Parcel carriers run fixed routes between depots and neighbourhood pick-up points, and cannot find enough drivers. They need an autonomous delivery van: a driverless road vehicle with a weatherproof, lockable load space. Staff load it by hand from the van's left, where the depots have their platforms. It works outdoors all year on patched streets, among people on foot, and charges at existing Chinese AC points.

It is a middle-priced work vehicle. Cost matters, but so does quick repair. The maker builds welded truck bodies. It has no presses for large body panels, and 500 vans a year cannot pay for large steel moulds.

| Need | Target or limit |
|---|---|
| Volume | 500 a year |
| Payload | 1,500 kg |
| Empty mass | 1,050 kg at most |
| Clear load space | 6.5 m³ or more |
| Left side opening | 1.3 m wide, 1.4 m high or more |
| Load floor, half laden | 0.85 m above the road at most |
| Length, width, height | 4.2, 1.75, 2.7 m at most |
| Working speed | 40 km/h |
| Gradient, laden | 20 per cent |
| Shift on one charge | 5 h at a mean 5 kW |
| Turning circle | 12.5 m at most |
| Braking, laden | 5 m/s² or more |
| Ground clearance, laden | 120 mm or more |
| Road shock, laden | 3 g vertical |
| Load held in braking | 0.8 g forward |
| Snow on roof | 1 kN/m² |
| Touching an obstacle, either end | stops from 0.3 m/s before a sensor is hit |
| Electrical protection | IP55 |
| Wheels, from fleet stock | 175/70 R14 on 5J x 14, five studs on 114.3 mm, 67 mm pilot |
| Charging inlet | GB/T 20234.2, 32 A |

## Design

**What the loads come to**

I carry about 1,180 kg of van and 1,500 kg of goods, so 2,680 kg laden. With the goods centred in the box, 1,500 x 1,295 / 2,250 = 863 kg of them rest on the rear axle, which then carries about 1,440 kg. The hard cases are 3 g on a pothole, full braking, and starting on a 20 per cent hill.

**A flat floor above the wheels**

1. *Height.* The tyres stand 600 mm high and rise 60 mm in bump. A box underside at 700 mm clears them, so the floor is flat at 748 mm. A lower floor would need wheel boxes. Only 1.12 m lies between the tyres, and steering takes more.
2. *Structure.* A separate steel box stands on a ladder frame. A self-supporting body would be lighter, but the side opening cuts its wall almost in half, and it could not be built and painted beside the chassis. The rails are S355 tube, 100 x 50 x 3 mm, 800 mm apart. Box, goods and battery bend the pair by about 3.2 kN m. Each rail has 20.7 cm³ after corners and clip holes: 78 MPa standing, 233 MPa at 3 g.
3. *Battery.* The 220 kg pack hangs between the axles, 205 mm above the road. In the nose it would put about 270 kg on the front axle. It slides out sideways on two angles once a flank is off.

**Loading from one side**

4. *Doors.* Two hinged leaves close a 1,530 x 1,600 mm opening. A sliding door that wide has only 895 mm of wall beside it and would overhang the box by 635 mm. A roller shutter's drum takes headroom. The leaves swing 177 degrees and snap into holders on the wall. The front leaf overlaps the rear one, so it always opens first.
5. *Locking.* On each leaf a 22 mm rod turns two cams behind keepers on sill and header. The lever drops into a catch that takes a padlock. Cams, keepers, guides, levers and catches are bought truck-body fittings, so spares are easy to get.
6. *Walls.* Panels of 0.8 mm steel are roll-formed with grooves 20 mm deep, which stiffen them without pressing dies. Two 40 mm posts and one of 80 x 40 mm back the front wall. Goods at 0.8 g push with 11.8 kN over 1.6 m: 2.35 kN m on 11.9 cm³, or about 200 MPa in S355.
7. *Roof.* Five 30 mm bows carry the snow at 92 MPa and leave 1.62 m of headroom.

**Wheels that steer under a cargo floor**

8. *Front suspension.* A strut would have only 400 mm between wheel centre and box for its tube, rod, travel and top bearing. Double wishbones keep arms, springs and dampers below the rails. They are sand-cast in ductile iron, since forging dies do not pay at this volume. The upper one turns over to serve both sides. They pivot between two 8 mm bulkheads 330 mm apart, which webs and a deck box in. Eccentric bushes set camber; hardened shims set caster.
9. *Steering.* The motor gives 4.5 N m x 20 x 0.8 on a pinion of 8.8 mm radius: 8 kN at the rack. I allow 500 N m at each kingpin. Straight ahead the levers are 147 mm, which needs 6.8 kN. At full lock the inner one shrinks to about 85 mm, and the same torque would need about 9.2 kN, so a laden van must be rolling to reach full lock. Rack travel of 68 mm turns the outer wheel about 26 degrees.
10. *Rear axle.* A rigid axle on leaf springs suits the load. Bump stops on pedestals meet it after 30 mm of rise from half load. Goods stacked to the rear would overload the axle, so strain gauges near both its ends weigh the load. The brake unit reads them, and the computer doesn't set off above 1,500 kg. Centred goods leave only 60 kg, so the gauges' error has to be tested.

**One motor for the hill**

11. *Drive.* Hub motors would each need 835 N m. One motor of 145 N m drives through 12.4 to 1 at 93 per cent: 1,670 N m, or 5,570 N at the road. The hill takes 5,160 N and rolling about 310 N. The motor bolts to the axle and saves jointed shafts, but its 32 kg is unsprung.
12. *Brakes.* Four calipers with 48 mm pistons work at 10 MPa. Each gives 18.1 kN x 2 x 0.35 x 0.102 m = 1,290 N m. Parking motors on the rear pair lock themselves, and their controller has its own energy store.
13. *Supply.* The pack holds 30.7 kWh at 307 V. It has no heater in the model yet, and LFP cells must not be charged below freezing, so one has to be added for winter. Steering, brakes and computer run on 12 V with their own battery, so they outlive a high-voltage fault.

**Sensors that must not move with the sun**

14. *Covers.* Nose, bumpers and flanks are vacuum-formed ABS, because injection moulds for flanks over 3 m long are out of reach. A flank grows about 10 mm more than the frame over 40 K, so it is fixed at its rear hanger and slides in slots at the others.
15. *Seats.* The head's sensors therefore stand on a steel mast and look out through the nose. A bolted stay ties the mast to the box. The two pod cameras stay on the nose, which two close-fitting screws locate.
16. *Touch.* Foam contact strips at both ends and a stop button feed a separate safety controller. It drops the drive contactors and signals both brake controllers without using the data bus. The bumper leads the lidar by only 5 mm, and even a last approach at 0.1 m/s takes about 11 mm. The front strip therefore stands outside the bumper, 85 mm deep like the rear one, and hard foam behind the skin passes its push to a steel beam.

**Cables and hoses**

- High-voltage cables run in orange sleeves, mostly between the rails; the two long sensor and lamp harnesses run along the rails' outer faces.
- Motor and resolver cables cross to the axle in loops held at both ends, because the axle moves 60 mm each way.
- Steel brake pipes end at unions on the frame; hoses cross to the wheels.

**Making**

- Frame and box: sawn tube and laser-cut, folded or roll-formed sheet, welded and painted.
- Knuckles: investment-cast 42CrMo4, milled and hardened.
- Anti-roll bars: bent, with ends forged flat.
- Floor: six identical routed plywood boards.
- Seals: extruded EPDM, mitred and bonded.
- Bought: axle, motor, steering gear, hubs, brakes, springs, dampers, batteries, power units, sensors, lamps, most door gear.

**Assembly and service**

1. Weld and paint the frame.
2. Fit the front corners, slide in the shims, then the pivot bolts, roll bar and steering.
3. Hang the complete rear axle.
4. Fit power units, battery, nose rack and sensor head; lay most of the harnesses.
5. Build and paint the box and its doors, then bolt it down at eight points, join the mast stay and lay the harnesses that reach the box.
6. Fit liners, wheels, flanks, bumpers, headlamps and nose.

A hatch in the nose reaches fuses, 12 V battery and brake reservoir.

**Check against the brief**

| Target | Verdict |
|---|---|
| 500 a year | processes chosen for it; not costed |
| Payload 1,500 kg | to be tested; rear axle about 1,440 kg of its 1,500 |
| Empty mass | missed: about 1,180 kg |
| Load space 6.5 m³ | met: 3.22 x 1.40 x 1.62 m = 7.3 m³ |
| Opening 1.3 x 1.4 m | met: 1.53 x 1.60 m |
| Floor 850 mm at most | met: 748 mm |
| Outside size 4.2 x 1.75 x 2.7 m at most | met: 3.84 x 1.58 x 2.42 m with strips, door gear and antenna |
| 40 km/h | met on paper: 15 kW gives 1,250 N, about 500 N needed |
| 20 per cent | not shown: the motor's peak torque leaves about 100 N, less than the guess in mass and rolling drag. How long it holds that torque must be worked out, and a higher axle ratio chosen if it falls short; a laden hill start is to be tested |
| 5 h shift | met at 5 kW by a new, warm pack: 6.1 h. The shift takes 81 per cent of its energy, so what cold and ageing leave is still to be calculated; route consumption to be tested |
| Turning circle 12.5 m at most | met: 2 x 2.25 m / sin 26° = 10.3 m at the outer wheel, about 11.2 m at the front corner |
| Braking | the brakes allow 6.4 m/s² on paper, but the rear tyres lose load and will hold less; to be tested |
| Clearance 120 mm | likely missed: 162 mm half laden, about 138 mm laden before the tyres squash, and tyres of this size usually squash by more than the 18 mm left. Longer front springs must lift the van, or the bulkheads must end higher; then to be tested |
| 3 g | rails 233 MPa; suspension to be tested |
| 0.8 g forward | posts about 200 MPa; the top rail leans on the welded roof sheet, to be tested; the lower end rail, 50 x 50 x 1.5 mm in S235, has no such help, and its bending must be worked out |
| Snow 1 kN/m² | bows met at 92 MPa in steel that yields at 235; sag of the roof sheet to be tested |
| Touch, rear | 39 mm to stop from 0.3 m/s, with 0.1 s reaction and 5 m/s²; the foam gives 60. To be tested |
| Touch, front | the same 30 + 9 = 39 mm to stop; the foam leads the lidar by 90 mm and gives 60. To be tested |
| IP55, dry load space | to be tested |
| Wheels, inlet | met: 175/70 R14 on 5J x 14, five studs on 114.3 mm, 67 mm pilot; GB/T 20234.2, 32 A |

The excess mass comes from plain steel sections. To shed 130 kg, the box must be built in aluminium. Welded, that yields well below the front wall's 200 MPa, so its sections have to be worked out anew for 0.8 g and snow, and with them the true saving and the price. The model below doesn't have the aluminium box yet, and must not be released until it does. I estimate 3 to 4 degrees of lean at 0.5 g sideways, to be tested.

design.py (build123d, millimetres) builds the pieces and their assembly, and ends with product, the parts list, where each made piece names the folder of its shop programs. Its other words: bodies: what moves as one, the first standing still; joins: how the copies of a body hold; joints: a tree, each at 0 in the pose drawn; stops: copies that meet at the end of a range; loops: pins that close a linkage; couples: gears, screws, belts and cables; rolls: how it runs on the floor; springs: their two ends; order: each copy with the way it comes from, and how far; show: about six seconds of the product at work; along: threaded on before the wire is fixed; bends: pressed aside as the other moves; carries: the load of its use; yearly: how many are made in a year; spec: the ratings, loads, sizes and flows of such a product; drives: what moves each axis; tools: tool points with their payload; harnesses: wires and cables with their ends, holds and runs, cut to length. Part 1 of 6:

FILE: design.py
"""Autonomous delivery van: x runs to the rear, y to the van's right; x = 0 is the middle of the box."""

from functools import cache
from math import atan2, cos, degrees, dist, pi, radians, sin, sqrt, tan

from build123d import *


YEARLY = 500
PAYLOAD_KG = 1500

# Wheels
TYRE_R, TYRE_W, BEAD_R, RIM_R = 300, 175, 177.8, 195  # 175/70 R14 on a 5J x 14 rim
FRONT_X, REAR_X = -1295, 955
WHEEL_Y, WHEEL_OFFSET = 645, 40  # half the track
STUD_CIRCLE, STUDS, PILOT_D = 114.3, 5, 67  # wheel face 5 x 114.3, M12 x 1.5
HUB_Y, HUB_D, HUB_BOLT, HUB_SENSOR = 613, 72, 36, 22  # seat of the hub unit
FLANGE_Z, DISC_R, DISC_HAT, WHEEL_T = 66, 120, 6, 4
CALIPER_BOLTS, PISTON_X = [(-78, -45), (-78, 45)], -102
PORT_Z, BANJO_X, BANJO_D = -16, PISTON_X - 30, 22
NUT_SEAT_D, NUT_CONE = 19.6, 60  # cone seat of the wheel nuts

# Frame
RAIL_Y, RAIL_W, RAIL_H, RAIL_WALL = 400, 50, 100, 3
RAIL_FRONT, RAIL_REAR, RAIL_TOP = -1900, 1620, 690
RAIL_LOW, RAIL_Z = RAIL_TOP - RAIL_H, RAIL_TOP - RAIL_H / 2
RAIL_IN, RAIL_OUT = RAIL_Y - RAIL_W / 2, RAIL_Y + RAIL_W / 2
CROSS_X, CROSS_Z, CROSS = (-1705, -885, -350, 545, 1090, 1580), 625, 50
TUBE_WALL, LIGHT_WALL = 2, 1.5
BRACKET_T, TRAY_T, HANGER_T, STAY_T, ALLOY_T, UNDERTRAY_T = 4, 3, 8, 2, 3, 1
PACK_X, PACK_L, PACK_W, PACK_H, PACK_Z = -260, 1000, 900, 240, 205
SLIDE, SLIDE_WALL, SLIDE_L, SLIDE_X = 60, 5, 1000, 550
POWER_TRAY, FRONT_TRAY = (-10, 480, 600), (-1815, 470, 160)  # middle, underside, length
TRAY_LIP, TRAY_LIP_HALF = 25, RAIL_IN - 22
MOUNT_X, MOUNT_Y, MOUNT_T, MOUNT_HALF, CLEAT_H = (-1540, -585.5, 585.5, 1299.5), 475, 5, 30, 38
HARD_WASHER_D, HARD_WASHER_T = 35, 5  # DIN 6340 for M12
MOUNT_D, MOUNT_H = 6.5, 9
TIE_X = (-1630, -1400, -1160, -950, -680, -410, -140, 130, 370, 620, 870, 1120, 1300, 1540)
PIPE_D, PIPE_UP, PIPE_Z, PIPE_X = 4.75, 7, 678, range(-1560, 400, 390)
FRONT_UNION, REAR_UNION, UNION_D, UNION_HEAD, UNION_L = (385, 522), (270, 576), 16, 14, 22
BATTERY_POSTS, BATTERY_H, POST_TOP, STRAP_HALF = [(-42, -90), (-42, 90)], 200, 208, 120
FOAM_T, FOAM_GIVE, STUD_FOOT, RING_T = 10, 3, 2, 1.5
MAST_X, MAST_Y, MAST, MAST_DEEP, MAST_TOP, RACK_Z = CROSS_X[0] + 5, 90, 30, 40, 1770, 1100
RACK_X = MAST_X - MAST_DEEP / 2 - ALLOY_T
SAFETY_AT, SAFETY_HALF = (CROSS_X[0] - TRAY_T, -560, 750), (75, 50)
GUARD_X, GUARD_Z, GUARD_H, GUARD_DEEP, GUARD_WING, GUARD_BEND, GUARD_POST_Y = -1925, 449, 40, 30, 190, 400, 380
STEP_X, STEP_Z, STEP_H, STEP_DEEP, STEP_HALF, STEP_POST = 1637, 380, 25, 50, 555, 40
SOUNDER_Y, SOUNDER_H, EAR_X, REST_DROP = 200, 36, 58, 18
LOOP_Y, LOOP_SHELF, LOOP_D, P_CLIP_T, P_CLIP_SCREW = -95, (415, 455), 26, 2.5, 26  # the motor cable's loop: its shelves on axle and frame
LOOP_X, RESOLVER_LOOP_X, AXLE_BOSS_Y = (772, 545), (718, 600), -75

# Suspension: points are (from the middle of the van, above the road)
TRAVEL = 60
BULKHEAD_X, BULKHEAD_GAP, BULKHEAD_LOW, BULKHEAD_T = 100, 330, 162, 8  # the rear one stands behind the axle, the front one the gap ahead of it
DECK_X = FRONT_X + BULKHEAD_X - BULKHEAD_GAP / 2
WEB_Y, WEB_L, WEB_LEAN = 282, 420, 8
LOWER_PIVOT, LOWER_BALL = (260, 195), (570, 200)
UPPER_PIVOT, UPPER_BALL, CASTER = (330, 425), (545, 420), 17  # the upper ball stands 17 behind the lower: 4.4 degrees of caster
LOWER_EYE, UPPER_EYE = (470, 240), (RAIL_Y, 552)
CLEVIS_H = RAIL_LOW - UPPER_EYE[1]
FRONT_TUBE, FRONT_PISTON, FRONT_STROKE, REAR_TUBE, REAR_PISTON, REAR_STROKE = 190, 113, 41.5, 227, 128, 75
EYE_W, PISTON_L = 40, 14
SPRING_FROM, SPRING_TO, SPRING_D, SPRING_WIRE, SPRING_COILS = 68, 272, 76, 14.5, 8
AID_TOP, AID_L = 262, 52
RIB_T, PIVOT_D, PIVOT_WALL, PIVOT_EYE_L, SLEEVE_D, SLEEVE_WALL = 6, 50, 8, 70, 25, 4
ARM_PAD, ARM_PAD_L, ARM_RIM, ARM_STOCK, ARM_DRAFT, ARM_ROUND, ARM_STEP = 14, 34, 10, 2.5, 2, 3, 2
BALL_FLANGE = LOWER_BALL[1] - LOWER_PIVOT[1] + ARM_PAD / 2  # from a ball's centre to the face of its flange
SHIM_T, PIVOT_FLANGE, BUSH_FLOAT, CAMBER_D, CAMBER_THROW, CAMBER_HEAD = 4, 7.9, 0.1, 26, 3, 5
SLEEVE_L = BULKHEAD_GAP - 2 * SHIM_T
PIVOT_L = SLEEVE_L - 2 * (PIVOT_FLANGE + BUSH_FLOAT)
TAPER, TAPER_TIGHT = 1 / 8, 0.02  # ball studs and their seats
BALL_R, BALL_NECK, BALL_LUG, BALL_TAPER, BALL_CUP, BALL_EAR = 17.5, 28, 22, 22, 52, 41
TIE_BALL_R, TIE_NECK, LUG_T, TIE_TAPER, SEAT_STEP = 13, 24, 18, 16, 1
LEAF_HALF, LEAF_W, LEAF_T, LEAVES, LEAF_SEAT, LEAF_EYE_Z = 500, 60, 10, 4, 42, 450
LEAF_TOP = TYRE_R + LEAF_SEAT + LEAVES * LEAF_T
SHACKLE_D, SHACKLE_WALL, SHACKLE_SLEEVE, SHACKLE_SLEEVE_WALL, SHACKLE_FLANGE = 40, 5, 22, 3.5, 9.9
HANGER_GAP, SHACKLE_T, SHACKLE_Z, CLAMP_T = 70, 8, RAIL_LOW - SHACKLE_D / 2, 10
U_BOLT_D, U_BOLT_R, U_BOLT_LEG, U_BOLT_Y, U_BOLT_THREAD = 12, 41, 112, 36.1, 35
BUMP_D, BUMP_TIP, BUMP_H, BUMP_GAP, BUMP_PLATE_T = 70, 54, 70, 30, 10
PEDESTAL_L = RAIL_LOW - BUMP_PLATE_T - BUMP_H - BUMP_GAP - CLAMP_T - LEAF_TOP
# Roll stiffness in kN m a radian: coils 52, leaves 46, front bar 56, rear bar 60. The laden van leans 6 to 8 degrees at 1 g, without the tyres.
BAR_D, BAR_BEND, BAR_TIP, BAR_UP, BAR_SEAT_T, BAR_CLAMP_T, BAR_CLAMP_W, BAR_BOLT = 30, 75, 22, 22, 12, 5, 38, 46
BAR_FLAT_L, BAR_FLAT_T, BAR_FLAT_W, BAR_RUN_OUT = 44, 0.4 * BAR_D, 1.96 * BAR_D, 1.2 * BAR_D
LINK_NUT_Y, LINK_STUD = EYE_W / 2 + BAR_FLAT_T, 19
FRONT_BAR_X, FRONT_BUSH_Y, REAR_BAR_X = DECK_X - BULKHEAD_GAP / 2 - BULKHEAD_T - BAR_SEAT_T - BAR_UP, 272, REAR_X + 280
FRONT_LINK, REAR_LINK = (FRONT_X - 85, 400, LOWER_PIVOT[1] + 43), (REAR_X, 485, 366)  # lower eyes
FRONT_LINK_L, REAR_LINK_L = 90, RAIL_LOW - BAR_SEAT_T - BAR_UP - REAR_LINK[2]
REAR_DAMPER_Y, REAR_LOWER_EYE, REAR_UPPER_EYE = 290, (REAR_X + 65, 220), (CROSS_X[4], CROSS_Z - CROSS / 2 - CLEVIS_H)  # the eyes as (x, z)
DAMPER_L = {"Front": dist(LOWER_EYE, UPPER_EYE), "Rear": dist(REAR_LOWER_EYE, REAR_UPPER_EYE)}

# Steering and drive
STEER_ARM, STEER_BALL_Y, RACK_END, RACK_TRAVEL = 152, 522, 250, 68
GEAR_HALF, BELLOWS_SEAT, BELLOWS_L = RACK_END - 15 - RACK_TRAVEL, 12, 172
STEER_X, STEER_Z = FRONT_X + STEER_ARM, TYRE_R - LUG_T / 2 - TIE_NECK
PINION, PINION_D, WORM, WORM_RATIO = (22, -50), 17.6, (78, 90), 20
ANGLE_SENSOR_TOP = 126  # above the rack's axis
LAY_X, MOTOR_X, FINAL_RATIO, DRIVE_RATIO = -125, -207, 4, 12.4
STACK_FROM, STACK_L = 45, 175  # the traction motor's laminations, from its flange
STACK_TO = STACK_FROM + STACK_L
MOTOR_SPIGOT, STEER_SPIGOT, SPIGOT_L = 95, 40, 4  # h6 in H7, set in flange sealant
MOTOR_SPLINE, STEER_SPLINE, SPLINE_PLAY = (16, 20, 4), (11, 14, 3), 0.06  # six straight splines to ISO 14: root, tip and width; they slide in
BEARING_BORE, BEARING_D, BEARING_W, BEARING_Z = 40, 90, 23, 12  # 6308

# Box
BOX_X, BOX_Z, BOX_TOP = 1660, 700, 2400
BOX_Y = 750
POST, DOOR_POST, OPENING = 50, 80, 765
BOX_MID, PANEL_H, INNER_W = (BOX_Z + BOX_TOP) / 2, BOX_TOP - BOX_Z - 2 * POST, 2 * (BOX_Y - POST)
PANEL_T, PANEL_R, PANEL_BACK, PANEL_PLAY = 0.8, 4, 5, 4  # one edge of each panel laps a post or strip, with this much play
GROOVE_PITCH, GROOVE_W, GROOVE_DEEP = 133, 76, 20
SIDE_GROOVES, END_GROOVES = (OPENING, 75, 6), (INNER_W / 2, 84, 5)  # width, first groove, grooves
BEARER_PITCH, BEARER_H, FLOOR_T = 357, 30, 18
BEARER_X = (-1590, *((k - 3.5) * BEARER_PITCH for k in range(8)), 1590)
BOARD_L, BOARD_W, BOARD_SCREW_Y, BOARD_SINK = 3 * BEARER_PITCH - 2, INNER_W / 2 - 3, 250, 6
BOW_X = (-1100, -550, 0, 550, 1100)
WALL_POST, LAP_W, LAP_T, GROMMET_D, GROMMET_Z, ANTENNA_X = 40, 25, 2, 20, 1480, -1520
MAST_POST_W, STAY_LUG_L = 80, PANEL_BACK + PANEL_T - BOX_X - MAST_X
ROOF_Y = BOX_Y - 1  # the roof shuts the bores of the corner posts
HOOD_T, EDGE_BREAK = 1.5, 0.25

# Doors
LEAF_IN, LEAF_OUT, DOOR_H, STILE, DOOR_DEEP, SKIN_T = 21, 755, 1580, 25, 30, 1
SEAL_W, SEAL_T, SEAL_BEAD = 42, 4, 5.2  # the outer lip lies on the frame and sheds the rain
DOOR_Y, DOOR_X, DOOR_W = -BOX_Y - SEAL_T, (LEAF_IN + LEAF_OUT) / 2, LEAF_OUT - LEAF_IN
SEAL_LIP, MEETING_W = 13, 32  # the inner lip wipes the frame across a 10 mm gap, with 0.02 N a millimetre
SEAL_SECTION = [(0, 0), (0, -30), (3, -30), (SEAL_LIP, -17), (SEAL_LIP - 1, -16), (3, -25), (3, -7), (6, -SEAL_T), (18, -SEAL_T), (24, -SEAL_BEAD), (SEAL_W - 4, -SEAL_BEAD),
                (SEAL_W, -1.5), (SEAL_W - 6, 0)]
DOOR_GROOVES, DOOR_GROOVE_W = (1295, 1805), 110
HINGE_X, HINGE_OUT, HINGE_Z, HINGE_T, HINGE_H, DOOR_SWING = 820, 11, (847, 1920, 2232), 3, 44, 177
HINGE_BLADE, BARREL_BORE = 6, 16
ROD_X, ROD_OUT, ROD_D, ROD_WALL, ROD_L, ROD_TURN = 168, 26, 22, 2.5, 1666, 180
CAM_T, FORK_T = 15, 6  # cam and keeper overlap by more than a leaf can rise or drop in its opening
GUIDE_Z, GUIDE_H, BUSH_H, FITTING_T = (870, 1535, 2222), 56, 28, 2
GUIDE_HALF, GUIDE_OVER, PIP_D = 15, 14, 7
LEVER_Z, LEVER_PIVOT, LEVER_L, LEVER_W, LEVER_T, LEVER_LIFT = 1104, 32, 255, 26, 8, 20
FORK_GAP, CATCH_T = LEVER_T + 0.8, 3
CATCH_X, FLAP_UP, FLAP_TURN, HOLDER_Z, HOLDER_X = 305, 52, 120, 935, (-1335, 1069, 1335)
CATCH_HALF, CRADLE_LOW, CRADLE_LIP, FLAP_HALF = 31, -33, ROD_OUT + LEVER_T / 2 + 1, 12
PADLOCK_D, PADLOCK_DOWN, PADLOCK_EDGE = 10, 46, 12  # for a shackle up to 8 mm
SWITCH_X, SWITCH_Z = 52, 2389

# Covers
COVER_T, NOSE_T, DRAFT, BLEND = 3, 4, 3, 8
SEAM, SEAM_Y, SKIRT_TOP, SKIRT_LOW, TAIL_LOW, PLUG_RUN_OUT = 1.5, 744, 697, 240, 305, 9  # the flanks meet the bumpers in the round of each corner
ARCH_HALF, ARCH_R, FLARE_R, FLARE_H, FLARE_SLOPE, FLARE_EDGE, LINER_R, LINER_T = 410, 354, 386, 22, 55, 10, 375, 2  # a tyre clears its arch by 13 on full lock and bump
FLARE_ENDS = {FRONT_X: (238, 0, -85), REAR_X: (266, 39, -83)}  # the facet that ends each flare: its height, yaw and rise
SILL_H, SILL_OUT, SILL_SLOPE, SILL_DRAFT = 40, 14, 28, 5
CREASE_LOW, CREASE_Z, CREASE_HALF, CREASE_LEAN, CREASE_SLOPE, CREASE_RAMP = 415, 620, 770, 3.7, 37, 4
HANGER_X = (FRONT_X - ARCH_HALF, FRONT_X + ARCH_HALF, REAR_X - ARCH_HALF, REAR_X + ARCH_HALF)
STAY_Z, STAY_H, PAD_Z, PAD_L, PAD_W, PAD_T, PAD_SLIDE = 515, 340, (365, 637), 40, 30, 15, 10
HANGER_Y = BOX_Y - COVER_T - PAD_T
NOSE_SCREW_Z, LINER_SCREW_Z, LINER_SCREW_Y, WASHER_T = (780, 1140, 1500), (365, 440), HANGER_Y - 23, 2
SKIRT_X, SKIRT_RIB, SKIRT_RIB_L, SKIRT_RIB_Z = (FRONT_X + REAR_X) / 2, 40, 1060, (345, 660)
DISCONNECT_X, CAP_D, CAP_Z = -450, 4.25 * 25.4, 500  # hand hole to the battery's service disconnect, for a 4 inch cap
TAB_W, TAB_DOWN, TAB_BACK, TAB_T, TAB_SCREW, FOOT_Y, FOOT_L = 40, 40, 50, 4, 38, 250, 42  # what holds the front bumper
HATCH_W, HATCH_H, HATCH_RIM, HATCH_GAP, HATCH_FOAM = 550, 260, 32, 1, 1.5
BEAD_X, BEAD_Z, BEAD_L, BEAD_SECTION = -1778, 1298, 150, [(-5, 0), (5, 0), (1, 4), (-5, 4)]
NOSE_CROWN, NOSE_RAKE, REST_YAW, REST_UP = 5000, 1.7, 3.3, 22
LIDAR_Z, LIDAR_W, LIDAR_H = 1800, 140, 70
LIDAR_WINDOW = LIDAR_W + 6, LIDAR_H + 6, 5
STEM_D, STEM_L, STEM_FLAT, KEY_PIP = 20, 24, 8.5, 17  # M20 x 1.5 behind each camera, dome and button; a flat or pip clocks it
CAMERA_D, DOME_D, DOME_HOLE, LENS_X = 28, 60, 72, 22
SENSOR_X, SENSOR_Z, SENSOR_BACK, SIDE_CAMERA_Y = -1885, LIDAR_Z - LIDAR_H / 2, 31, 174  # the sensors' seats lie behind the covers
LAMP_Y, LAMP_Z, LAMP_SEAT_X, LAMP_BRACKET_H, PROJECTOR_Y, PROJECTOR_D, PROJECTOR_UP, BEZEL_X = 608, 625, -1870, 56, (570, 665), 40, 14, 52
STRIP_H, BACKING_H, BACKING_T, FRONT_STRIP_HALF, STRIP_DEEP, STRIP_RAIL, STRIP_LEAD_Y = 20, 30, 22, 705, 85, 3, (-692, -580)

# Body controller
PCB_L, PCB_W, PCB_T, PCB_UP, PCB_AT = 164, 110, 1.6, 7, (-205, 960)
PCB_SOCKETS, PCB_SOCKET_Y = {f"J{n + 1}": 42 * (n - 1.5) for n in range(4)}, -28
PCB_HOLES = [(42 * k, PCB_SOCKET_Y) for k in (-1, 0, 1)] + [(77 * k, 50) for k in (-1, 0, 1)]
PCB_PINS, PCB_PIN_D = [(4.6 * side, 4.45 * side * (k - 2.5)) for side in (-1, 1) for k in range(6)], 1.8  # Deutsch DT15-12P
SHROUD, SHROUD_FOOT, SHROUD_H = (23, 41, 5), (32, 50, 3), 34
CASE_L, CASE_W, CASE_H, CASE_WALL, CASE_FLANGE, CASE_DRAFT, GASKET_T, GASKET_GAP = 204, 150, 25, 3, 4.5, 1.5, 3, 2
CASE_POCKET, CASE_REBATE, CASE_WINDOW = (PCB_L + 5, PCB_W + 5, 7), (PCB_L + 16, PCB_W + 16, 10), (SHROUD[0] + 1, SHROUD[1] + 1, 5)
CASE_SCREWS = [(a * (CASE_L / 2 - 6), b * 50) for a in (-1, 1) for b in (-1, 1)] + [(0, b * (CASE_W / 2 - 6)) for b in (-1, 1)]

SIDES = (-1, 1)
FRONT, REAR, LEFT, RIGHT, UP, DOWN = (-1, 0, 0), (1, 0, 0), (0, -1, 0), (0, 1, 0), (0, 0, 1), (0, 0, -1)
CUT = Mode.SUBTRACT


def facet(point, yaw=0, rise=0):
    """A plane through point. It looks forward, then is swung yaw to the right and rise upward."""
    yaw, rise = radians(yaw), radians(rise)
    return Plane(point, x_dir=(-sin(yaw), -cos(yaw), 0), z_dir=(-cos(yaw) * cos(rise), sin(yaw) * cos(rise), sin(rise)))


def above(z):
    return facet((0, 0, z), rise=-90)


def below(z):
    return facet((0, 0, z), rise=90)


# Each formed cover is made of rounded volumes: edge radius, face, the face's crown, and the facets round it.
NOSE_SIDE = facet((-BOX_X, 746, 0), 90 - DRAFT)
HEAD_FACE, HEAD_SIDE, CHIN = facet((-1978, 0, 0)), facet((-1885, 200, 0), 85), facet((-1978, 0, 1750), rise=-17)
DISPLAY_FACE, NOSE_FACE, NOSE_ROOF = facet((-1972, 0, 0)), facet((-1972, 0, BOX_Z), rise=NOSE_RAKE), facet((-1700, 740, 1920), 55, 83)
NOSE = [
    (55, NOSE_FACE, NOSE_CROWN, NOSE_SIDE, facet((-1880, 735, BOX_Z), 19, 0.5), facet((-1800, 740, 1590), 70, 72), above(500)),
    (30, facet((-1768, 0, 1800), rise=2), NOSE_CROWN, NOSE_SIDE.offset(-3), NOSE_ROOF, above(1400)),
    (25, HEAD_FACE, 0, HEAD_SIDE, CHIN, facet((-1978, 0, 1878), rise=87), above(1560)),
    (12, DISPLAY_FACE, 0, facet((-1972, 290, 0), 45), facet((-1972, 0, 1095), rise=45), facet((-1972, 0, 805), rise=-45),
     facet((0, 420, 0), 90), below(1250), above(600)),
]
NOSE_TRIM = (-2100, -800, BOX_Z), (-BOX_X - 1, 800, 2100)

FLANK, LAMP_FACE = facet((0, BOX_Y, 0), 90), facet((-1914, 620, 0), 23)
FRONT_SIDE, REAR_SIDE = facet((-1790, BOX_Y, 0), 88.8), facet((1600, BOX_Y, 0), 91.2)  # the bumpers are formed with draft, and trimmed short of these
BUMPER_X, BUMPER_CROWN, BOSS_FACE, FRONT_LOW = -1982, 7000, facet((-2008, 0, 500)), facet((HANGER_X[0], 0, SKIRT_LOW), rise=-81)
FRONT_BUMPER = [
    (35, facet((BUMPER_X, 0, 500)), BUMPER_CROWN, FRONT_SIDE, LAMP_FACE, FRONT_LOW, below(800)),
    (14, BOSS_FACE, 0, facet((-2008, 300, 0), 50), facet((-2008, 0, 600), rise=55), facet((-2008, 0, 415), rise=-55),
     facet((0, 420, 0), 90), below(685), above(335)),
]
FRONT_TRIM = (-2100, -800, 200), (FRONT_X - FLARE_R - 4, 800, SKIRT_TOP)

TAIL_FACE, REAR_FACE, STEP_FACE = facet((1652, 0, 650), 180), facet((1640, 0, 480), 180), facet((1665, 0, STEP_Z), 180)
REAR_LOW = facet((HANGER_X[3], 0, TAIL_LOW), 180, -80)


def tail_volumes(side):
    return [(20, TAIL_FACE, 0, side, facet((1652, 0, 598), 180, -66), above(440), below(800)),
            (25, REAR_FACE, 0, side, facet((1530, 741, 0), 128), REAR_LOW.offset(-8), below(760)),
            (12, STEP_FACE, 0, side, facet((1556, 740, 0), 128), REAR_LOW, facet((1665, 0, 398), 180, 60))]


REAR_BUMPER = tail_volumes(REAR_SIDE)
REAR_TRIM = (REAR_X + FLARE_R + 10, -800, 200), (1800, 800, SKIRT_TOP)

# A flank is one skin from corner to corner: its body, with the flares, the swell under the crease, the sill and the tail added. Sections are (y, z).
SIDE = (35, FLANK, 0, LAMP_FACE, FRONT_LOW, above(SKIRT_LOW - 4), REAR_LOW.offset(-10), facet((HANGER_X[3], 0, 0), 180), below(800))
CREASE_FACE = facet((SKIRT_X, BOX_Y, CREASE_LOW), 90, -CREASE_LEAN)
CREASE_OUT = (CREASE_Z - CREASE_LOW) / (1 / tan(radians(CREASE_LEAN)) + 1 / tan(radians(CREASE_SLOPE)))
CREASE = [(BOX_Y - 30, CREASE_LOW - 90), (BOX_Y - 90 * tan(radians(CREASE_LEAN)), CREASE_LOW - 90),
          (BOX_Y + CREASE_OUT, CREASE_Z - CREASE_OUT / tan(radians(CREASE_SLOPE)), 15), (BOX_Y, CREASE_Z, 20)]
CREASE_ENDS = [facet((SKIRT_X + s * CREASE_HALF, BOX_Y, CREASE_Z), 90 + s * CREASE_RAMP, -2) for s in SIDES]
SILL = [(BOX_Y - 30, SKIRT_LOW - (SILL_OUT + 30) * tan(radians(SILL_DRAFT))), (BOX_Y + SILL_OUT, SKIRT_LOW, 10),
        (BOX_Y + SILL_OUT, SKIRT_LOW + SILL_H - SILL_OUT / tan(radians(SILL_SLOPE)), 10), (BOX_Y, SKIRT_LOW + SILL_H, 20)]
SIDE_TRIM = (-2000, SEAM_Y, 200), (1800, 800, SKIRT_TOP)

# A pod is a round-nosed cone that leans to the rear: where its lens stands on the nose, and the cone's shape
POD_AT, POD_LENS, POD_LEAN, POD_T = (-1778, 1035), (33, 35), 24, 2
POD_R, POD_ROUND, POD_SPREAD, POD_L, POD_EYE_D, POD_CABLE = 42, 40, 21, 90, 20, 17


# ------------------------------------------------------------------ where each copy stands
def aim(point, z, x=None):
    """A place whose z axis points along z."""
    return Location(Plane(point, x_dir=x, z_dir=z))


def spot(plane, z, x=None, y=None, side=1):
    """An upright place on a cover's facet at height z and at x or y; side -1 is its twin on the left."""
    n, reach = plane.z_dir, plane.z_dir.dot(plane.origin) - plane.z_dir.Z * z
    x, y = ((reach - n.Y * y) / n.X, y) if x is None else (x, (reach - n.X * x) / n.Y)
    return aim((x, side * y, z), (n.X, side * n.Y, n.Z), (-side * n.Y, n.X, 0))


def across(x, side, y=0, z=0):
    """A place on one side of the van, with its y axis outward."""
    return Pos(x, side * y, z) * Rot(0, 0, 90 - 90 * side)


def outward(x, side, y, z=TYRE_R):
    """A place on one side of the van, with its z axis outward and its x axis to the rear."""
    return aim((x, side * y, z), (0, side, 0), REAR)


def leaf(side, x, z, out=0):
    """A place on a door, with z outward and x toward its hinges; side -1 is the front door."""
    return aim((side * x, DOOR_Y - out, z), LEFT, (side, 0, 0))


def wall(x, z, y=DOOR_Y):
    return aim((x, y, z), LEFT, REAR)


def rack(y, z):
    return aim((RACK_X, y, z), FRONT, LEFT)


def behind(depth, x=0, y=0):
    """From a place to the far side of what it stands on."""
    return Pos(x, y, -depth) * Rot(180, 0, 0)


def corners(x, y):
    return [(a * x, b * y) for a in SIDES for b in SIDES]


def ring(r, angles):
    return [(r * cos(radians(a)), r * sin(radians(a))) for a in angles]


def panel_place(x, y, out, along):
    return aim((x, y, BOX_MID), out, Vector(along).cross(Vector(out)))


def inside(name, points=((0, 0),)):
    """Places on the inner face of the cover that a fitting stands on."""
    return [place * behind(NOSE_T if place.position.Z > BOX_Z else COVER_T, *p) for place in AT[name] for p in points]


def on(name, *offsets):
    return [place * offset for place in AT[name] for offset in offsets or [Pos()]]


STUD_POINTS = ring(STUD_CIRCLE / 2, range(0, 360, 360 // STUDS))
CREST_X, CREST_Y, POST_X, POST_Y = BOX_X - PANEL_BACK, BOX_Y - PANEL_BACK, BOX_X - POST / 2, BOX_Y - POST / 2
SILL_Z, HEADER_Z = BOX_Z + POST / 2, BOX_TOP - POST / 2
AXLES = [(x, s) for x in (FRONT_X, REAR_X) for s in SIDES]
AT = {}

# Frame
AT["Frame rail"] = [Pos((RAIL_FRONT + RAIL_REAR) / 2, s * RAIL_Y, RAIL_Z) * Rot(90 - 90 * s, 0, 0) for s in SIDES]
AT["Crossmember"] = [Pos(x, 0, CROSS_Z) for x in CROSS_X]
AT["Bumper beam"] = [Pos(RAIL_FRONT - 20, 0, RAIL_Z)]
AT["Outrigger"] = [across(x + off, s, (RAIL_OUT + HANGER_Y - STAY_T) / 2, 669) for x, off in zip(HANGER_X, (15, 0, -15, -15)) for s in SIDES]
AT["Skirt hanger"], AT["Bumper hanger"] = ([spot(FLANK.offset(HANGER_Y - BOX_Y), STAY_Z, x, side=s) for x in xs for s in SIDES] for xs in (HANGER_X[:3], HANGER_X[3:]))
AT["Battery post"] = [Pos(PACK_X + x, y, (RAIL_LOW + PACK_Z - SLIDE_WALL) / 2) for x, y in corners(SLIDE_X + 20, RAIL_Y)]
AT["Slide rail"] = [across(PACK_X - s * SLIDE_X, s, 0, PACK_Z - SLIDE_WALL) for s in (1, -1)]
AT["Bulkhead"] = [across(DECK_X + s * BULKHEAD_GAP / 2, s, 0, RAIL_LOW) for s in SIDES]
AT["Bulkhead deck"] = [Pos(DECK_X, 0, RAIL_LOW - TRAY_T)]
AT["Bulkhead web"] = [across(DECK_X, s, WEB_Y, RAIL_LOW - TRAY_T) * Rot(-WEB_LEAN, 0, 0) for s in SIDES]
AT["Web grommet"] = on("Bulkhead web", aim((0, TRAY_T, -95), RIGHT))
AT["Hose bracket"] = [aim((CROSS_X[3] - BULKHEAD_T / 2, s * REAR_UNION[0], REAR_UNION[1]), FRONT, LEFT) for s in SIDES]
AT["Damper bracket"] = [across(FRONT_X, s, *UPPER_EYE) for s in SIDES] + [Pos(CROSS_X[4], s * REAR_DAMPER_Y, REAR_UPPER_EYE[1]) * Rot(0, 0, 90) for s in SIDES]
AT["Spring hanger"] = [Pos(0, s * RAIL_Y, 0) * across(REAR_X - LEAF_HALF, k, HANGER_GAP / 2, LEAF_EYE_Z) for s in SIDES for k in SIDES]
AT["Shackle tube"] = [outward(REAR_X + LEAF_HALF, s, RAIL_Y, SHACKLE_Z) for s in SIDES]
AT["Bump stop pedestal"] = [aim((REAR_X, s * RAIL_Y, RAIL_LOW - PEDESTAL_L / 2), DOWN, REAR) for s in SIDES]
AT["Bump stop plate"] = on("Bump stop pedestal", Pos(0, 0, PEDESTAL_L / 2))
AT["Bump stop"] = on("Bump stop plate", Pos(0, 0, BUMP_PLATE_T))
AT["Body cleat"] = [across(x, s, MOUNT_Y, RAIL_TOP) for x in MOUNT_X for s in SIDES]
AT["Power tray"] = [Pos(POWER_TRAY[0], 0, POWER_TRAY[1])]
AT["Front tray"] = [Pos(FRONT_TRAY[0], 0, FRONT_TRAY[1])]
AT["Mast tube"] = [across(MAST_X, s, MAST_Y, (CROSS_Z + CROSS / 2 + MAST_TOP) / 2) for s in SIDES]
AT["Mast plate"] = [Pos(MAST_X, 0, MAST_TOP)]
AT["Stay lug"] = [aim((MAST_X, y, MAST_TOP + MOUNT_T + STAY_LUG_L), RIGHT, root) for y, root in ((MOUNT_T / 2, DOWN), (-MOUNT_T / 2, REAR))]
AT["Stay washer"] = [AT["Stay lug"][0] * Pos(0, 0, MOUNT_T), AT["Stay lug"][1] * behind(0)]
AT["Stay bolt"], AT["Stay nut"] = ([place] for place in on("Stay washer", Pos(0, 0, HARD_WASHER_T)))
GUARD_POST_L, STEP_POST_L = RAIL_Z - 40 - GUARD_Z - GUARD_H / 2, RAIL_LOW - STEP_Z + STEP_H / 2
AT["Guard beam"], AT["Bumper stay"] = [Pos(GUARD_X, 0, GUARD_Z)], [Pos(GUARD_X + GUARD_DEEP / 2, s * FOOT_Y, GUARD_Z) for s in SIDES]
AT["Guard post"] = [Pos(GUARD_X, s * GUARD_POST_Y, RAIL_Z - 40 - GUARD_POST_L / 2) for s in SIDES]
AT["Rear beam"] = [Pos(STEP_X, 0, STEP_Z)]
AT["Rear beam post"] = [Pos(STEP_X - (STEP_DEEP + STEP_POST) / 2, s * RAIL_Y, RAIL_LOW - STEP_POST_L / 2) for s in SIDES]
BUMPER_FEET = [spot(TAIL_FACE, CROSS_Z + CROSS / 2 - REST_DROP, y=s * FOOT_Y) for s in SIDES]
AT["Bumper rest"] = [foot * Pos(0, 0, -COVER_T) for foot in BUMPER_FEET]
AT["Headlamp bracket"] = [aim((LAMP_SEAT_X, s * RAIL_OUT, LAMP_Z), FRONT, (0, s, 0)) for s in SIDES]
AT["Safety plate"] = AT["Safety controller"] = [aim(SAFETY_AT, FRONT, LEFT)]
AT["Cable hanger"], AT["Cable tab"] = [Pos(CROSS_X[3] - CROSS / 2, LOOP_Y, LOOP_SHELF[1])], [aim((CROSS_X[3] - CROSS / 2 - TRAY_T, -230, 455), FRONT, LEFT)]

# Front suspension
AT["Left lower wishbone"], AT["Right lower wishbone"] = ([Pos(FRONT_X, s * LOWER_PIVOT[0], LOWER_PIVOT[1])] for s in SIDES)
AT["Upper wishbone"] = [Pos(FRONT_X, s * UPPER_PIVOT[0], UPPER_PIVOT[1]) * Rot(90 - 90 * s, 0, 0) for s in SIDES]
AT["Pivot sleeve"] = [aim((DECK_X, s * y, z), FRONT, UP) for y, z in (LOWER_PIVOT, UPPER_PIVOT) for s in SIDES]
AT["Pivot bush"] = on("Pivot sleeve", Pos(0, 0, PIVOT_L / 2), behind(PIVOT_L / 2))
AT["Shackle bush"] = on("Shackle tube", Pos(0, 0, RAIL_W / 2), behind(RAIL_W / 2))
AT["Shackle sleeve"] = on("Shackle tube")
AT["Pivot shim"] = on("Pivot sleeve", Pos(0, 0, SLEEVE_L / 2), behind(SLEEVE_L / 2))
AT["Camber bush"] = on("Pivot shim", Pos(0, 0, SHIM_T + BULKHEAD_T))
# The lower bolts go in from the front, the upper ones from behind.
AT["Pivot bolt"], AT["Pivot nut"] = ([on("Camber bush", Pos(0, 0, CAMBER_HEAD))[k] for k in ends] for ends in ((0, 2, 5, 7), (1, 3, 4, 6)))
AT["Ball joint"] = [aim((FRONT_X + x, s * y, z), way, REAR) for x, (y, z), way in ((0, LOWER_BALL, UP), (CASTER, UPPER_BALL, DOWN)) for s in SIDES]
AT["Ball stud"] = on("Ball joint")
AT["Ball joint bolt"] = on("Ball joint", *(Pos(s * BALL_EAR, 0, ARM_PAD - BALL_FLANGE) for s in SIDES))
AT["Tie rod"] = [across(STEER_X, s, STEER_BALL_Y, STEER_Z) for s in SIDES]
AT["Tie rod stud"] = on("Tie rod")
AT["Ball stud nut"], AT["Tie rod nut"] = on("Ball stud", Pos(0, 0, BALL_NECK + BALL_LUG)), on("Tie rod", Pos(0, 0, TIE_NECK + LUG_T))
AT["Hub bearing"] = [outward(FRONT_X, s, HUB_Y) for s in SIDES]
AT["Front hub"] = on("Hub bearing")
AT["Left knuckle"], AT["Right knuckle"] = AT["Front hub"][:1], AT["Front hub"][1:]
AT["Hub bolt"] = on("Hub bearing", *(behind(LUG_T, *p) for p in corners(HUB_BOLT, HUB_BOLT)))
DAMPER_LEAN, DAMPER_RISE = LOWER_EYE[0] - UPPER_EYE[0], UPPER_EYE[1] - LOWER_EYE[1]
AT["Front damper"] = [aim((FRONT_X, s * LOWER_EYE[0], LOWER_EYE[1]), (0, -s * DAMPER_LEAN, DAMPER_RISE), FRONT) for s in SIDES]
AT["Rear damper"] = [aim((REAR_LOWER_EYE[0], s * REAR_DAMPER_Y, REAR_LOWER_EYE[1]),
                         (REAR_UPPER_EYE[0] - REAR_LOWER_EYE[0], 0, REAR_UPPER_EYE[1] - REAR_LOWER_EYE[1]), (0, -s, 0)) for s in SIDES]
AT["Front damper rod"], AT["Rear damper rod"] = on("Front damper"), on("Rear damper")
AT["Coil spring"], AT["Spring aid"] = on("Front damper", Pos(0, 0, SPRING_FROM)), on("Front damper", Pos(0, 0, AID_TOP - AID_L))
for level, half, up in (("Lower", EYE_W / 2 + RIB_T, 0), ("Upper", EYE_W / 2 + BRACKET_T, 1)):
    AT[f"{level} damper bolt"] = [p * aim((half, 0, up * length), REAR) for end, length in DAMPER_L.items() for p in AT[f"{end} damper"]]
    AT[f"{level} damper nut"] = on(f"{level} damper bolt", behind(2 * half))

# Anti-roll bars
AT["Front drop link"], AT["Rear drop link"] = ([across(x, way * s, way * y, z) for s in SIDES] for way, (x, y, z) in ((1, FRONT_LINK), (-1, REAR_LINK)))
AT["Link bolt"], AT["Link nut"] = ([Pos(link.position) * aim((k * way * (EYE_W / 2 + cheek), 0, 0), (k * way, 0, 0))
                                    for end, way, cheek in (("Front", -1, RIB_T), ("Rear", 1, BRACKET_T)) for link in AT[f"{end} drop link"]] for k in (1, -1))
# The front links hang outside their bar, the rear ones inside; each stud points through the bar.
AT["Bar end nut"] = on("Front drop link", aim((0, -LINK_NUT_Y, FRONT_LINK_L), LEFT)) + on("Rear drop link", aim((0, -LINK_NUT_Y, REAR_LINK_L), LEFT))
AT["Front roll bar"], AT["Rear roll bar"] = [Pos(FRONT_BAR_X, 0, FRONT_LINK[2] + FRONT_LINK_L)], [across(REAR_BAR_X, -1, 0, REAR_LINK[2] + REAR_LINK_L)]
AT["Bar seat"] = (on("Front roll bar", *(aim((BAR_UP + BAR_SEAT_T, s * FRONT_BUSH_Y, 0), FRONT, UP) for s in SIDES))
                  + [aim((REAR_BAR_X, s * RAIL_Y, RAIL_LOW), DOWN, REAR) for s in SIDES])
AT["Bar bush"] = AT["Bar clamp"] = on("Bar seat", Pos(0, 0, BAR_SEAT_T))
AT["Bar bolt"] = on("Bar clamp", *(Pos(s * BAR_BOLT, 0, BAR_CLAMP_T) for s in SIDES))

# Steering gear
AT["Steering housing"] = AT["Steering rack"] = [Pos(STEER_X, 0, STEER_Z)]
AT["Steering pinion"] = on("Steering rack", Pos(*PINION))
AT["Steering worm"] = AT["Steering motor stator"] = AT["Steering motor rotor"] = [outward(STEER_X + WORM[0], 1, 28, STEER_Z + WORM[1])]
AT["Steering motor screw"] = on("Steering worm", *(behind(8, *p) for p in ring(36, (0, 100, 260))))
AT["Steering bolt"] = [aim((FRONT_X + BULKHEAD_X, y, STEER_Z + z), FRONT) for y, z in corners(125, 35)]
AT["Rack bellows"] = [outward(STEER_X, s, GEAR_HALF - BELLOWS_SEAT, STEER_Z) for s in SIDES]

# Rear axle
AT["Axle housing"] = [Pos(REAR_X, 0, TYRE_R)]
AT["Half shaft"] = [outward(REAR_X, s, HUB_Y) for s in SIDES]
AT["Axle bearing outer ring"] = AT["Axle bearing inner ring"] = on("Half shaft", Pos(0, 0, BEARING_Z))
AT["Axle seal"] = on("Half shaft", Pos(0, 0, BEARING_Z + BEARING_W + 4))
AT["Differential"], AT["Layshaft"], AT["Input pinion"] = ([outward(REAR_X + x, 1, 0)] for x in (0, LAY_X, MOTOR_X))
AT["Traction motor stator"] = AT["Traction motor rotor"] = on("Input pinion", Pos(0, 0, 62))
AT["Motor bolt"] = on("Traction motor stator", *(behind(12, *p) for p in ring(86, (70, 180, 290))))
AT["Axle cable bracket"] = [Pos(REAR_X + MOTOR_X, AXLE_BOSS_Y, LOOP_SHELF[0])]
AT["Bracket bolt"] = [outward(REAR_X + MOTOR_X + x, -1, TRAY_T - AXLE_BOSS_Y, TYRE_R + 30) for x in (-20, 35)]
AT["Cable clamp"] = [Pos(x, LOOP_Y, z) for x, z in zip(LOOP_X, LOOP_SHELF)]
AT["Clamp nut"] = on("Cable clamp", Pos(P_CLIP_SCREW, 0, P_CLIP_T))
AT["Clamp screw"] = on("Clamp nut", behind(P_CLIP_T + TRAY_T))
AT["Leaf spring"] = [Pos(REAR_X, s * RAIL_Y, LEAF_TOP) for s in SIDES]
AT["Clamp plate"] = on("Leaf spring")
AT["U bolt"] = [Pos(REAR_X, s * RAIL_Y + k * U_BOLT_Y, TYRE_R) for s in SIDES for k in SIDES]
AT["U bolt nut"] = on("Clamp plate", *(Pos(x, y, CLAMP_T) for x, y in corners(U_BOLT_R, U_BOLT_Y)))
AT["Shackle plate"] = [outward(REAR_X + LEAF_HALF, k, k * s * RAIL_Y + HANGER_GAP / 2, (SHACKLE_Z + LEAF_EYE_Z) / 2) for s in SIDES for k in SIDES]
LEAF_PINS = [(-LEAF_HALF, LEAF_EYE_Z, HANGER_T), (LEAF_HALF, LEAF_EYE_Z, SHACKLE_T), (LEAF_HALF, SHACKLE_Z, SHACKLE_T)]
AT["Leaf bolt"] = [outward(REAR_X + x, s, RAIL_Y + HANGER_GAP / 2 + t, z) for s in SIDES for x, z, t in LEAF_PINS]
AT["Leaf nut"] = [outward(REAR_X + x, s, RAIL_Y, z) * behind(HANGER_GAP / 2 + t) for s in SIDES for x, z, t in LEAF_PINS]

# Brakes and wheels
AT["Brake disc"] = [outward(x, s, HUB_Y + FLANGE_Z) for x, s in AXLES]
AT["Front caliper"], AT["Rear caliper"] = on("Hub bearing"), on("Half shaft")
AT["Caliper bolt"] = [outward(x, s, HUB_Y) * behind(LUG_T, *p) for x, s in AXLES for p in CALIPER_BOLTS]
AT["Brake union"] = [aim((DECK_X - BULKHEAD_GAP / 2 - BULKHEAD_T, s * FRONT_UNION[0], FRONT_UNION[1]), FRONT, LEFT) for s in SIDES] + on("Hose bracket")
AT["Union nut"] = on("Brake union", behind(BULKHEAD_T))
AT["Wheel"] = AT["Tyre"] = [outward(x, s, WHEEL_Y) for x, s in AXLES]
AT["Wheel nut"] = on("Wheel", *(Pos(x, y, WHEEL_OFFSET + WHEEL_T) for x, y in STUD_POINTS))
AT["Tyre valve"] = on("Wheel", Rot(0, 0, 18) * aim((168.9, 0, 33), (-10, 0, 17.8)))
AT["Hub cap"] = on("Wheel", Pos(0, 0, WHEEL_OFFSET + WHEEL_T))

# Power and control
AT["Traction battery"] = [Pos(PACK_X, 0, PACK_Z)]
AT["Undertray"] = on("Traction battery", behind(SLIDE_WALL))
AT["Battery bolt"] = on("Traction battery", *(behind(SLIDE_WALL + UNDERTRAY_T, s * 518, y) for s in SIDES for y in (-330, -110, 110, 330)))
AT["Charger"], AT["Distribution box"], AT["Inverter"] = (on("Power tray", Pos(x, y, TRAY_T)) for x, y in ((-180, 100), (180, -230), (180, 220)))
AT["Brake actuator"], AT["Battery shoe"] = (on("Front tray", Pos(0, y, TRAY_T)) for y in (-150, 190))
AT["Service battery"] = on("Battery shoe", Pos(0, 0, STAY_T))
AT["Tray bolt"] = [place for name, x, y in (("Charger", 90, 150), ("Distribution box", 80, 80), ("Inverter", 80, 90), ("Brake actuator", 40, 60))
                   for place in on(name, *(behind(TRAY_T, *p) for p in corners(x, y)))]
AT["Battery strap"] = on("Battery shoe")
AT["Battery pad"] = on("Service battery", Pos(0, 0, BATTERY_H - FOAM_GIVE))
AT["Strap bolt"] = on("Battery strap", Pos(0, -140, STAY_T), Pos(0, 140, STAY_T))
AT["Strap nut"] = on("Strap bolt", behind(STAY_T + TRAY_T))
AT["Earth stud"] = (on("Front tray", Pos(-35, -5, TRAY_T)) + on("Power tray", Pos(-110, 335, TRAY_T))
                    + [aim((BEARER_X[4], y, z), DOWN) for y, z in ((-RAIL_Y, RAIL_LOW), (-650, BOX_Z))])
AT["Terminal nut"] = on("Earth stud", Pos(0, 0, STUD_FOOT + RING_T)) + on("Service battery", *(Pos(x, y, POST_TOP + RING_T) for x, y in BATTERY_POSTS))
AT["Rack plate"] = [rack(0, RACK_Z)]
AT["Rack screw"] = [rack(s * MAST_Y, z) for s in SIDES for z in (800, 1090, 1402)]
AT["Computer"], AT["Telematics unit"], AT["Fuse box"] = [rack(0, 1270)], [rack(0, 900)], [rack(230, 960)]
AT["Parking brake controller"] = on("Bulkhead deck", Pos(0, -85, TRAY_T))
AT["Unit screw"] = [place for name, x, y in (("Computer", 125, 75), ("Telematics unit", 45, 35), ("Fuse box", 55, 35), ("Parking brake controller", 55, 35),
                                             ("Safety controller", 55, 35))
                    for place in on(name, *(behind(ALLOY_T, *p) for p in corners(x, y)))]
AT["Controller cover"] = [rack(*PCB_AT)]
AT["Body controller"] = on("Controller cover", Pos(0, 0, PCB_UP))
AT["Standoff"] = on("Controller cover", *(Pos(x, y, -ALLOY_T) for x, y in PCB_HOLES))
AT["Board screw"] = on("Body controller", *(Pos(x, y, PCB_T) for x, y in PCB_HOLES))
AT["Controller socket"] = on("Body controller", *(Pos(x, PCB_SOCKET_Y, PCB_T) for x in PCB_SOCKETS.values()))
SHROUD_STEP = CASE_H - CASE_WALL - GASKET_GAP - PCB_UP - PCB_T
AT["Socket gasket"], AT["Controller gasket"] = on("Controller socket", Pos(0, 0, SHROUD_STEP)), on("Controller cover")
AT["Controller screw"] = on("Controller cover", *(Pos(x, y, CASE_FLANGE) for x, y in CASE_SCREWS))
AT["Lidar bracket"], AT["Sensor plate"] = [Pos(CROSS_X[0], 0, SENSOR_Z - ALLOY_T)], [Pos(SENSOR_X, 0, SENSOR_Z)]
AT["Mast bolt"] = [outward(MAST_X, s, MAST_Y - MAST / 2 + TUBE_WALL, z) for s in SIDES for z in (1690, 1740)]
AT["Mast nut"] = on("Mast bolt", behind(TUBE_WALL + ALLOY_T))
AT["Lidar"] = [Pos(-1941, 0, SENSOR_Z)]
AT["Lidar screw"] = on("Lidar", *(behind(2 * ALLOY_T, 38 + x, y) for x, y in corners(14, 50)))
AT["Radar"] = [aim((RAIL_FRONT - 41, 0, RAIL_Z), FRONT, LEFT)]
AT["Horn"], AT["Sounder"] = ([aim((RAIL_FRONT - 20, s * SOUNDER_Y, RAIL_Z - 41), DOWN, RIGHT)] for s in (1, -1))
AT["Sounder"].append(AT["Rear beam post"][0] * aim((0, STEP_POST / 2 + 1, 0), RIGHT, UP))
AT["Rivet nut"] = [place for name in ("Radar", "Horn", "Sounder") for place in on(name, Pos(-EAR_X, 0, -1), Pos(EAR_X, 0, -1))]
AT["Radar screw"], AT["Sounder screw"] = (on("Rivet nut", Pos(0, 0, 5))[which] for which in (slice(2), slice(2, None)))

# Push-in tie mounts: the piece and copy that carries each, and its place, with the bundle along x
MOUNTS = {
    **{f"rail {n} {k}": ("Frame rail", n, outward(x, s, RAIL_OUT, RAIL_Z)) for n, s in enumerate(SIDES, 1) for k, x in enumerate(TIE_X)},
    **{f"rear wheels {k}": ("Frame rail", 1, aim((x, -RAIL_IN, 660), RIGHT, REAR)) for k, x in enumerate((-720, -440, -190, 60, 310))},
    **{f"{name} {n}": ("Bulkhead deck", 1, aim((DECK_X + s * 140, y, RAIL_LOW), UP, REAR)) for n, s in enumerate(SIDES, 1)
       for name, y in (("converter", 270), ("steering", 180), ("bus", 40), ("brakes", -220))},
    **{f"front wheels {n}": ("Bulkhead deck", 1, aim((DECK_X - 100, s * 120, RAIL_LOW - TRAY_T), DOWN, way)) for n, s, way in zip((1, 2), SIDES, (REAR, RIGHT))},
    **{name: ("Crossmember", n, aim(Vector(CROSS_X[n - 1], y, CROSS_Z) + Vector(face) * CROSS / 2, face, way)) for name, n, y, face, way in (
        ("converter 0", 1, 270, UP, REAR), ("steering 0", 1, 180, UP, REAR), ("bus 0", 1, -180, UP, REAR), ("parking", 1, -20, UP, REAR),
        ("brakes 3", 2, -180, UP, REAR), ("converter 3", 2, 100, DOWN, REAR), ("across 1", 4, -130, FRONT, RIGHT), ("across 2", 4, 130, FRONT, RIGHT),
        ("drop 1", 4, -340, DOWN, REAR), ("drop 2", 4, 340, DOWN, REAR))},
    "tail": ("Rear beam post", 1, AT["Rear beam post"][0] * aim((-STEP_POST / 2, 0, 75), FRONT, RIGHT)),
    **{f"lamp {n}": ("Headlamp bracket", n, aim((LAMP_SEAT_X + 20, s * 520, LAMP_Z + LAMP_BRACKET_H / 2), UP, (1, s, 0))) for n, s in enumerate(SIDES, 1)},
    **{f"resolver {k}": (host, 1, aim((x, LOOP_Y, z), UP, RIGHT)) for k, (host, x, z) in enumerate(zip(("Axle cable bracket", "Cable hanger"), RESOLVER_LOOP_X, LOOP_SHELF))},
    "battery": ("Cable tab", 1, AT["Cable tab"][0] * Rot(0, 0, 90)),
    **{name: ("Power tray", 1, aim((x, y, POWER_TRAY[1] + TRAY_T), UP, REAR)) for name, x, y in (("inverter", 40, -85), ("charger", -100, -290))},
    **{f"beam {k}": ("Bumper beam", 1, aim((RAIL_FRONT - 20, y, RAIL_Z + 40), UP, RIGHT)) for k, y in enumerate((-430, -150, 150, 430))},
    **{f"inlet {k}": ("Power tray", 1, aim((x, 352, POWER_TRAY[1] + TRAY_T), UP, REAR)) for k, x in enumerate((130, 270))},
    **{name: ("Rack plate", 1, aim((RACK_X, y, z), FRONT, way)) for name, y, z, way in (
        ("supply", 70, 1110, RIGHT), ("pod 1", -305, 1330, RIGHT), ("pod 2", 305, 1330, RIGHT), ("radar", 118, 850, UP), ("stop near", -65, 1070, RIGHT),
        ("stop far", 305, 1125, RIGHT), ("doors", -310, 1130, UP), ("front", -200, 800, UP), ("left", -300, 800, UP), ("rear sensors", -285, 1130, UP),
        ("safety", -305, 1068, RIGHT), ("right near", -60, 820, RIGHT), ("right far", 305, 795, RIGHT))},
}
AT["Tie mount"] = [place for *_, place in MOUNTS.values()]
MOUNT_COPY = {name: f"Tie mount-{n}" for n, name in enumerate(MOUNTS, 1)}
PIPE_CLIPS = {
    **{f"rail {n} {k}": ("Frame rail", n, aim((x, s * RAIL_IN, PIPE_Z), (0, -s, 0), REAR)) for n, s in enumerate(SIDES, 1) for k, x in enumerate(PIPE_X)},
    **{name: ("Crossmember", 1, aim(Vector(CROSS_X[0], 100, CROSS_Z) + Vector(face) * CROSS / 2, face, RIGHT)) for name, face in (("front", DOWN), ("rear", REAR))},
}
AT["Pipe clip"] = [place for *_, place in PIPE_CLIPS.values()]

# Box
AT["Corner post"] = [Pos(x, y, BOX_MID) for x, y in corners(POST_X, POST_Y)]
AT["Door post"] = [Pos(x, y, BOX_MID) for x, y in corners(OPENING + DOOR_POST / 2, POST_Y)]
AT["Side rail"] = [Pos(0, -POST_Y, SILL_Z), Pos(0, POST_Y, SILL_Z), Pos(0, POST_Y, HEADER_Z)]
AT["Door header"] = [Pos(0, -POST_Y, HEADER_Z)]
AT["End rail"] = [Pos(s * POST_X, 0, z) for z in (SILL_Z, HEADER_Z) for s in SIDES]
AT["Floor bearer"] = [Pos(x, 0, BOX_Z + BEARER_H / 2) for x in BEARER_X]
AT["Roof bow"] = [Pos(x, 0, BOX_TOP - 15) for x in BOW_X]
AT["Antenna roof sheet"], AT["Roof sheet"] = ([Pos(s * BOX_X / 2, 0, BOX_TOP)] for s in SIDES)
END_CRESTS = [END_GROOVES[1] + (k + 0.5) * GROOVE_PITCH for k in range(4)]
WALL_IN = PANEL_T + WALL_POST / 2
AT["Wall post"] = [Pos(WALL_IN - CREST_X, s * END_CRESTS[2], BOX_MID) for s in SIDES] + [Pos(CREST_X - WALL_IN, 0, BOX_MID), Pos(0, CREST_Y - WALL_IN, BOX_MID)]
AT["Mast post"] = [Pos(WALL_IN - CREST_X, 0, BOX_MID)]
AT["Lap strip"] = [Pos(x, y, BOX_MID) for x, y in corners(BOX_X - POST - LAP_W / 2, CREST_Y - PANEL_T - LAP_T / 2)]
AT["Lashing eye"] = [Pos(x, y, BOX_Z + POST) for k in (0.5, 4.5) for x, y in corners(BOX_X - POST - SIDE_GROOVES[1] - k * GROOVE_PITCH, INNER_W / 2 + HANGER_T)]
AT["Drip hood"] = [Pos(0, -BOX_Y, BOX_TOP + PANEL_T)]
AT["Front left panel"] = [panel_place(POST - BOX_X, -CREST_Y, LEFT, REAR)]
AT["Rear left panel"] = [panel_place(BOX_X - POST, -CREST_Y, LEFT, FRONT)]
AT["Side panel"] = [panel_place(x, CREST_Y, RIGHT, way) for x, way in ((POST - BOX_X, REAR), (0, FRONT), (0, REAR), (BOX_X - POST, FRONT))]
AT["Grommet panel"] = [panel_place(-CREST_X, 0, FRONT, LEFT)]
AT["End panel"] = [panel_place(s * CREST_X, 0, (s, 0, 0), way) for s, way in ((-1, RIGHT), (1, LEFT), (1, RIGHT))]
AT["Grommet"] = [aim((-CREST_X, -END_CRESTS[k], GROMMET_Z), FRONT) for k in (3, 0)]
AT["Antenna"] = [Pos(ANTENNA_X, -END_CRESTS[0], BOX_TOP + PANEL_T)]
AT["Body pad"] = on("Body cleat")
AT["Mount plate"] = on("Body cleat", Pos(0, 0, BOX_Z - RAIL_TOP))
AT["Weld nut"] = on("Mount plate", Pos(0, 0, MOUNT_T))
AT["Body washer"] = on("Body cleat", behind(MOUNT_T))
AT["Body bolt"] = on("Body washer", Pos(0, 0, HARD_WASHER_T))
AT["Rail strip"] = [Pos(0, s * RAIL_Y, (RAIL_TOP + BOX_Z) / 2) for s in SIDES]
AT["Floor board"] = [Pos(k * 3 * BEARER_PITCH, s * INNER_W / 4, BOX_Z + BEARER_H + FLOOR_T) for k in (-1, 0, 1) for s in SIDES]
BOARD_SCREWS = corners(BEARER_PITCH / 2, BOARD_SCREW_Y)
AT["Floor screw"] = on("Floor board", *(Pos(x, y, -BOARD_SINK) for x, y in BOARD_SCREWS))
AT["Nose bracket"] = [outward(-BOX_X, s, NOSE_SIDE.origin.Y - NOSE_T / cos(radians(DRAFT)), NOSE_SCREW_Z[1]) for s in SIDES]
AT["Reflector"] = [outward(k * x, s, BOX_Y, z) * Rot(0, 0, turn) for x, z, turn in ((1440, HEADER_Z, 0), (POST_X, 2143, 90)) for k in SIDES for s in SIDES]
AT["Door reflector"] = [leaf(s, x, 995) for s in SIDES for x in (262, 555)]
AT["Door holder"] = [wall(x, HOLDER_Z, -CREST_Y) for x in HOLDER_X]
AT["Holder rivet"] = on("Door holder", Pos(0, -32, FITTING_T), Pos(0, 32, FITTING_T))
AT["Door switch"] = [wall(s * SWITCH_X, SWITCH_Z, -BOX_Y) for s in SIDES]
AT["Hinge bracket"] = [leaf(s, HINGE_X, z, HINGE_OUT) for s in SIDES for z in HINGE_Z]
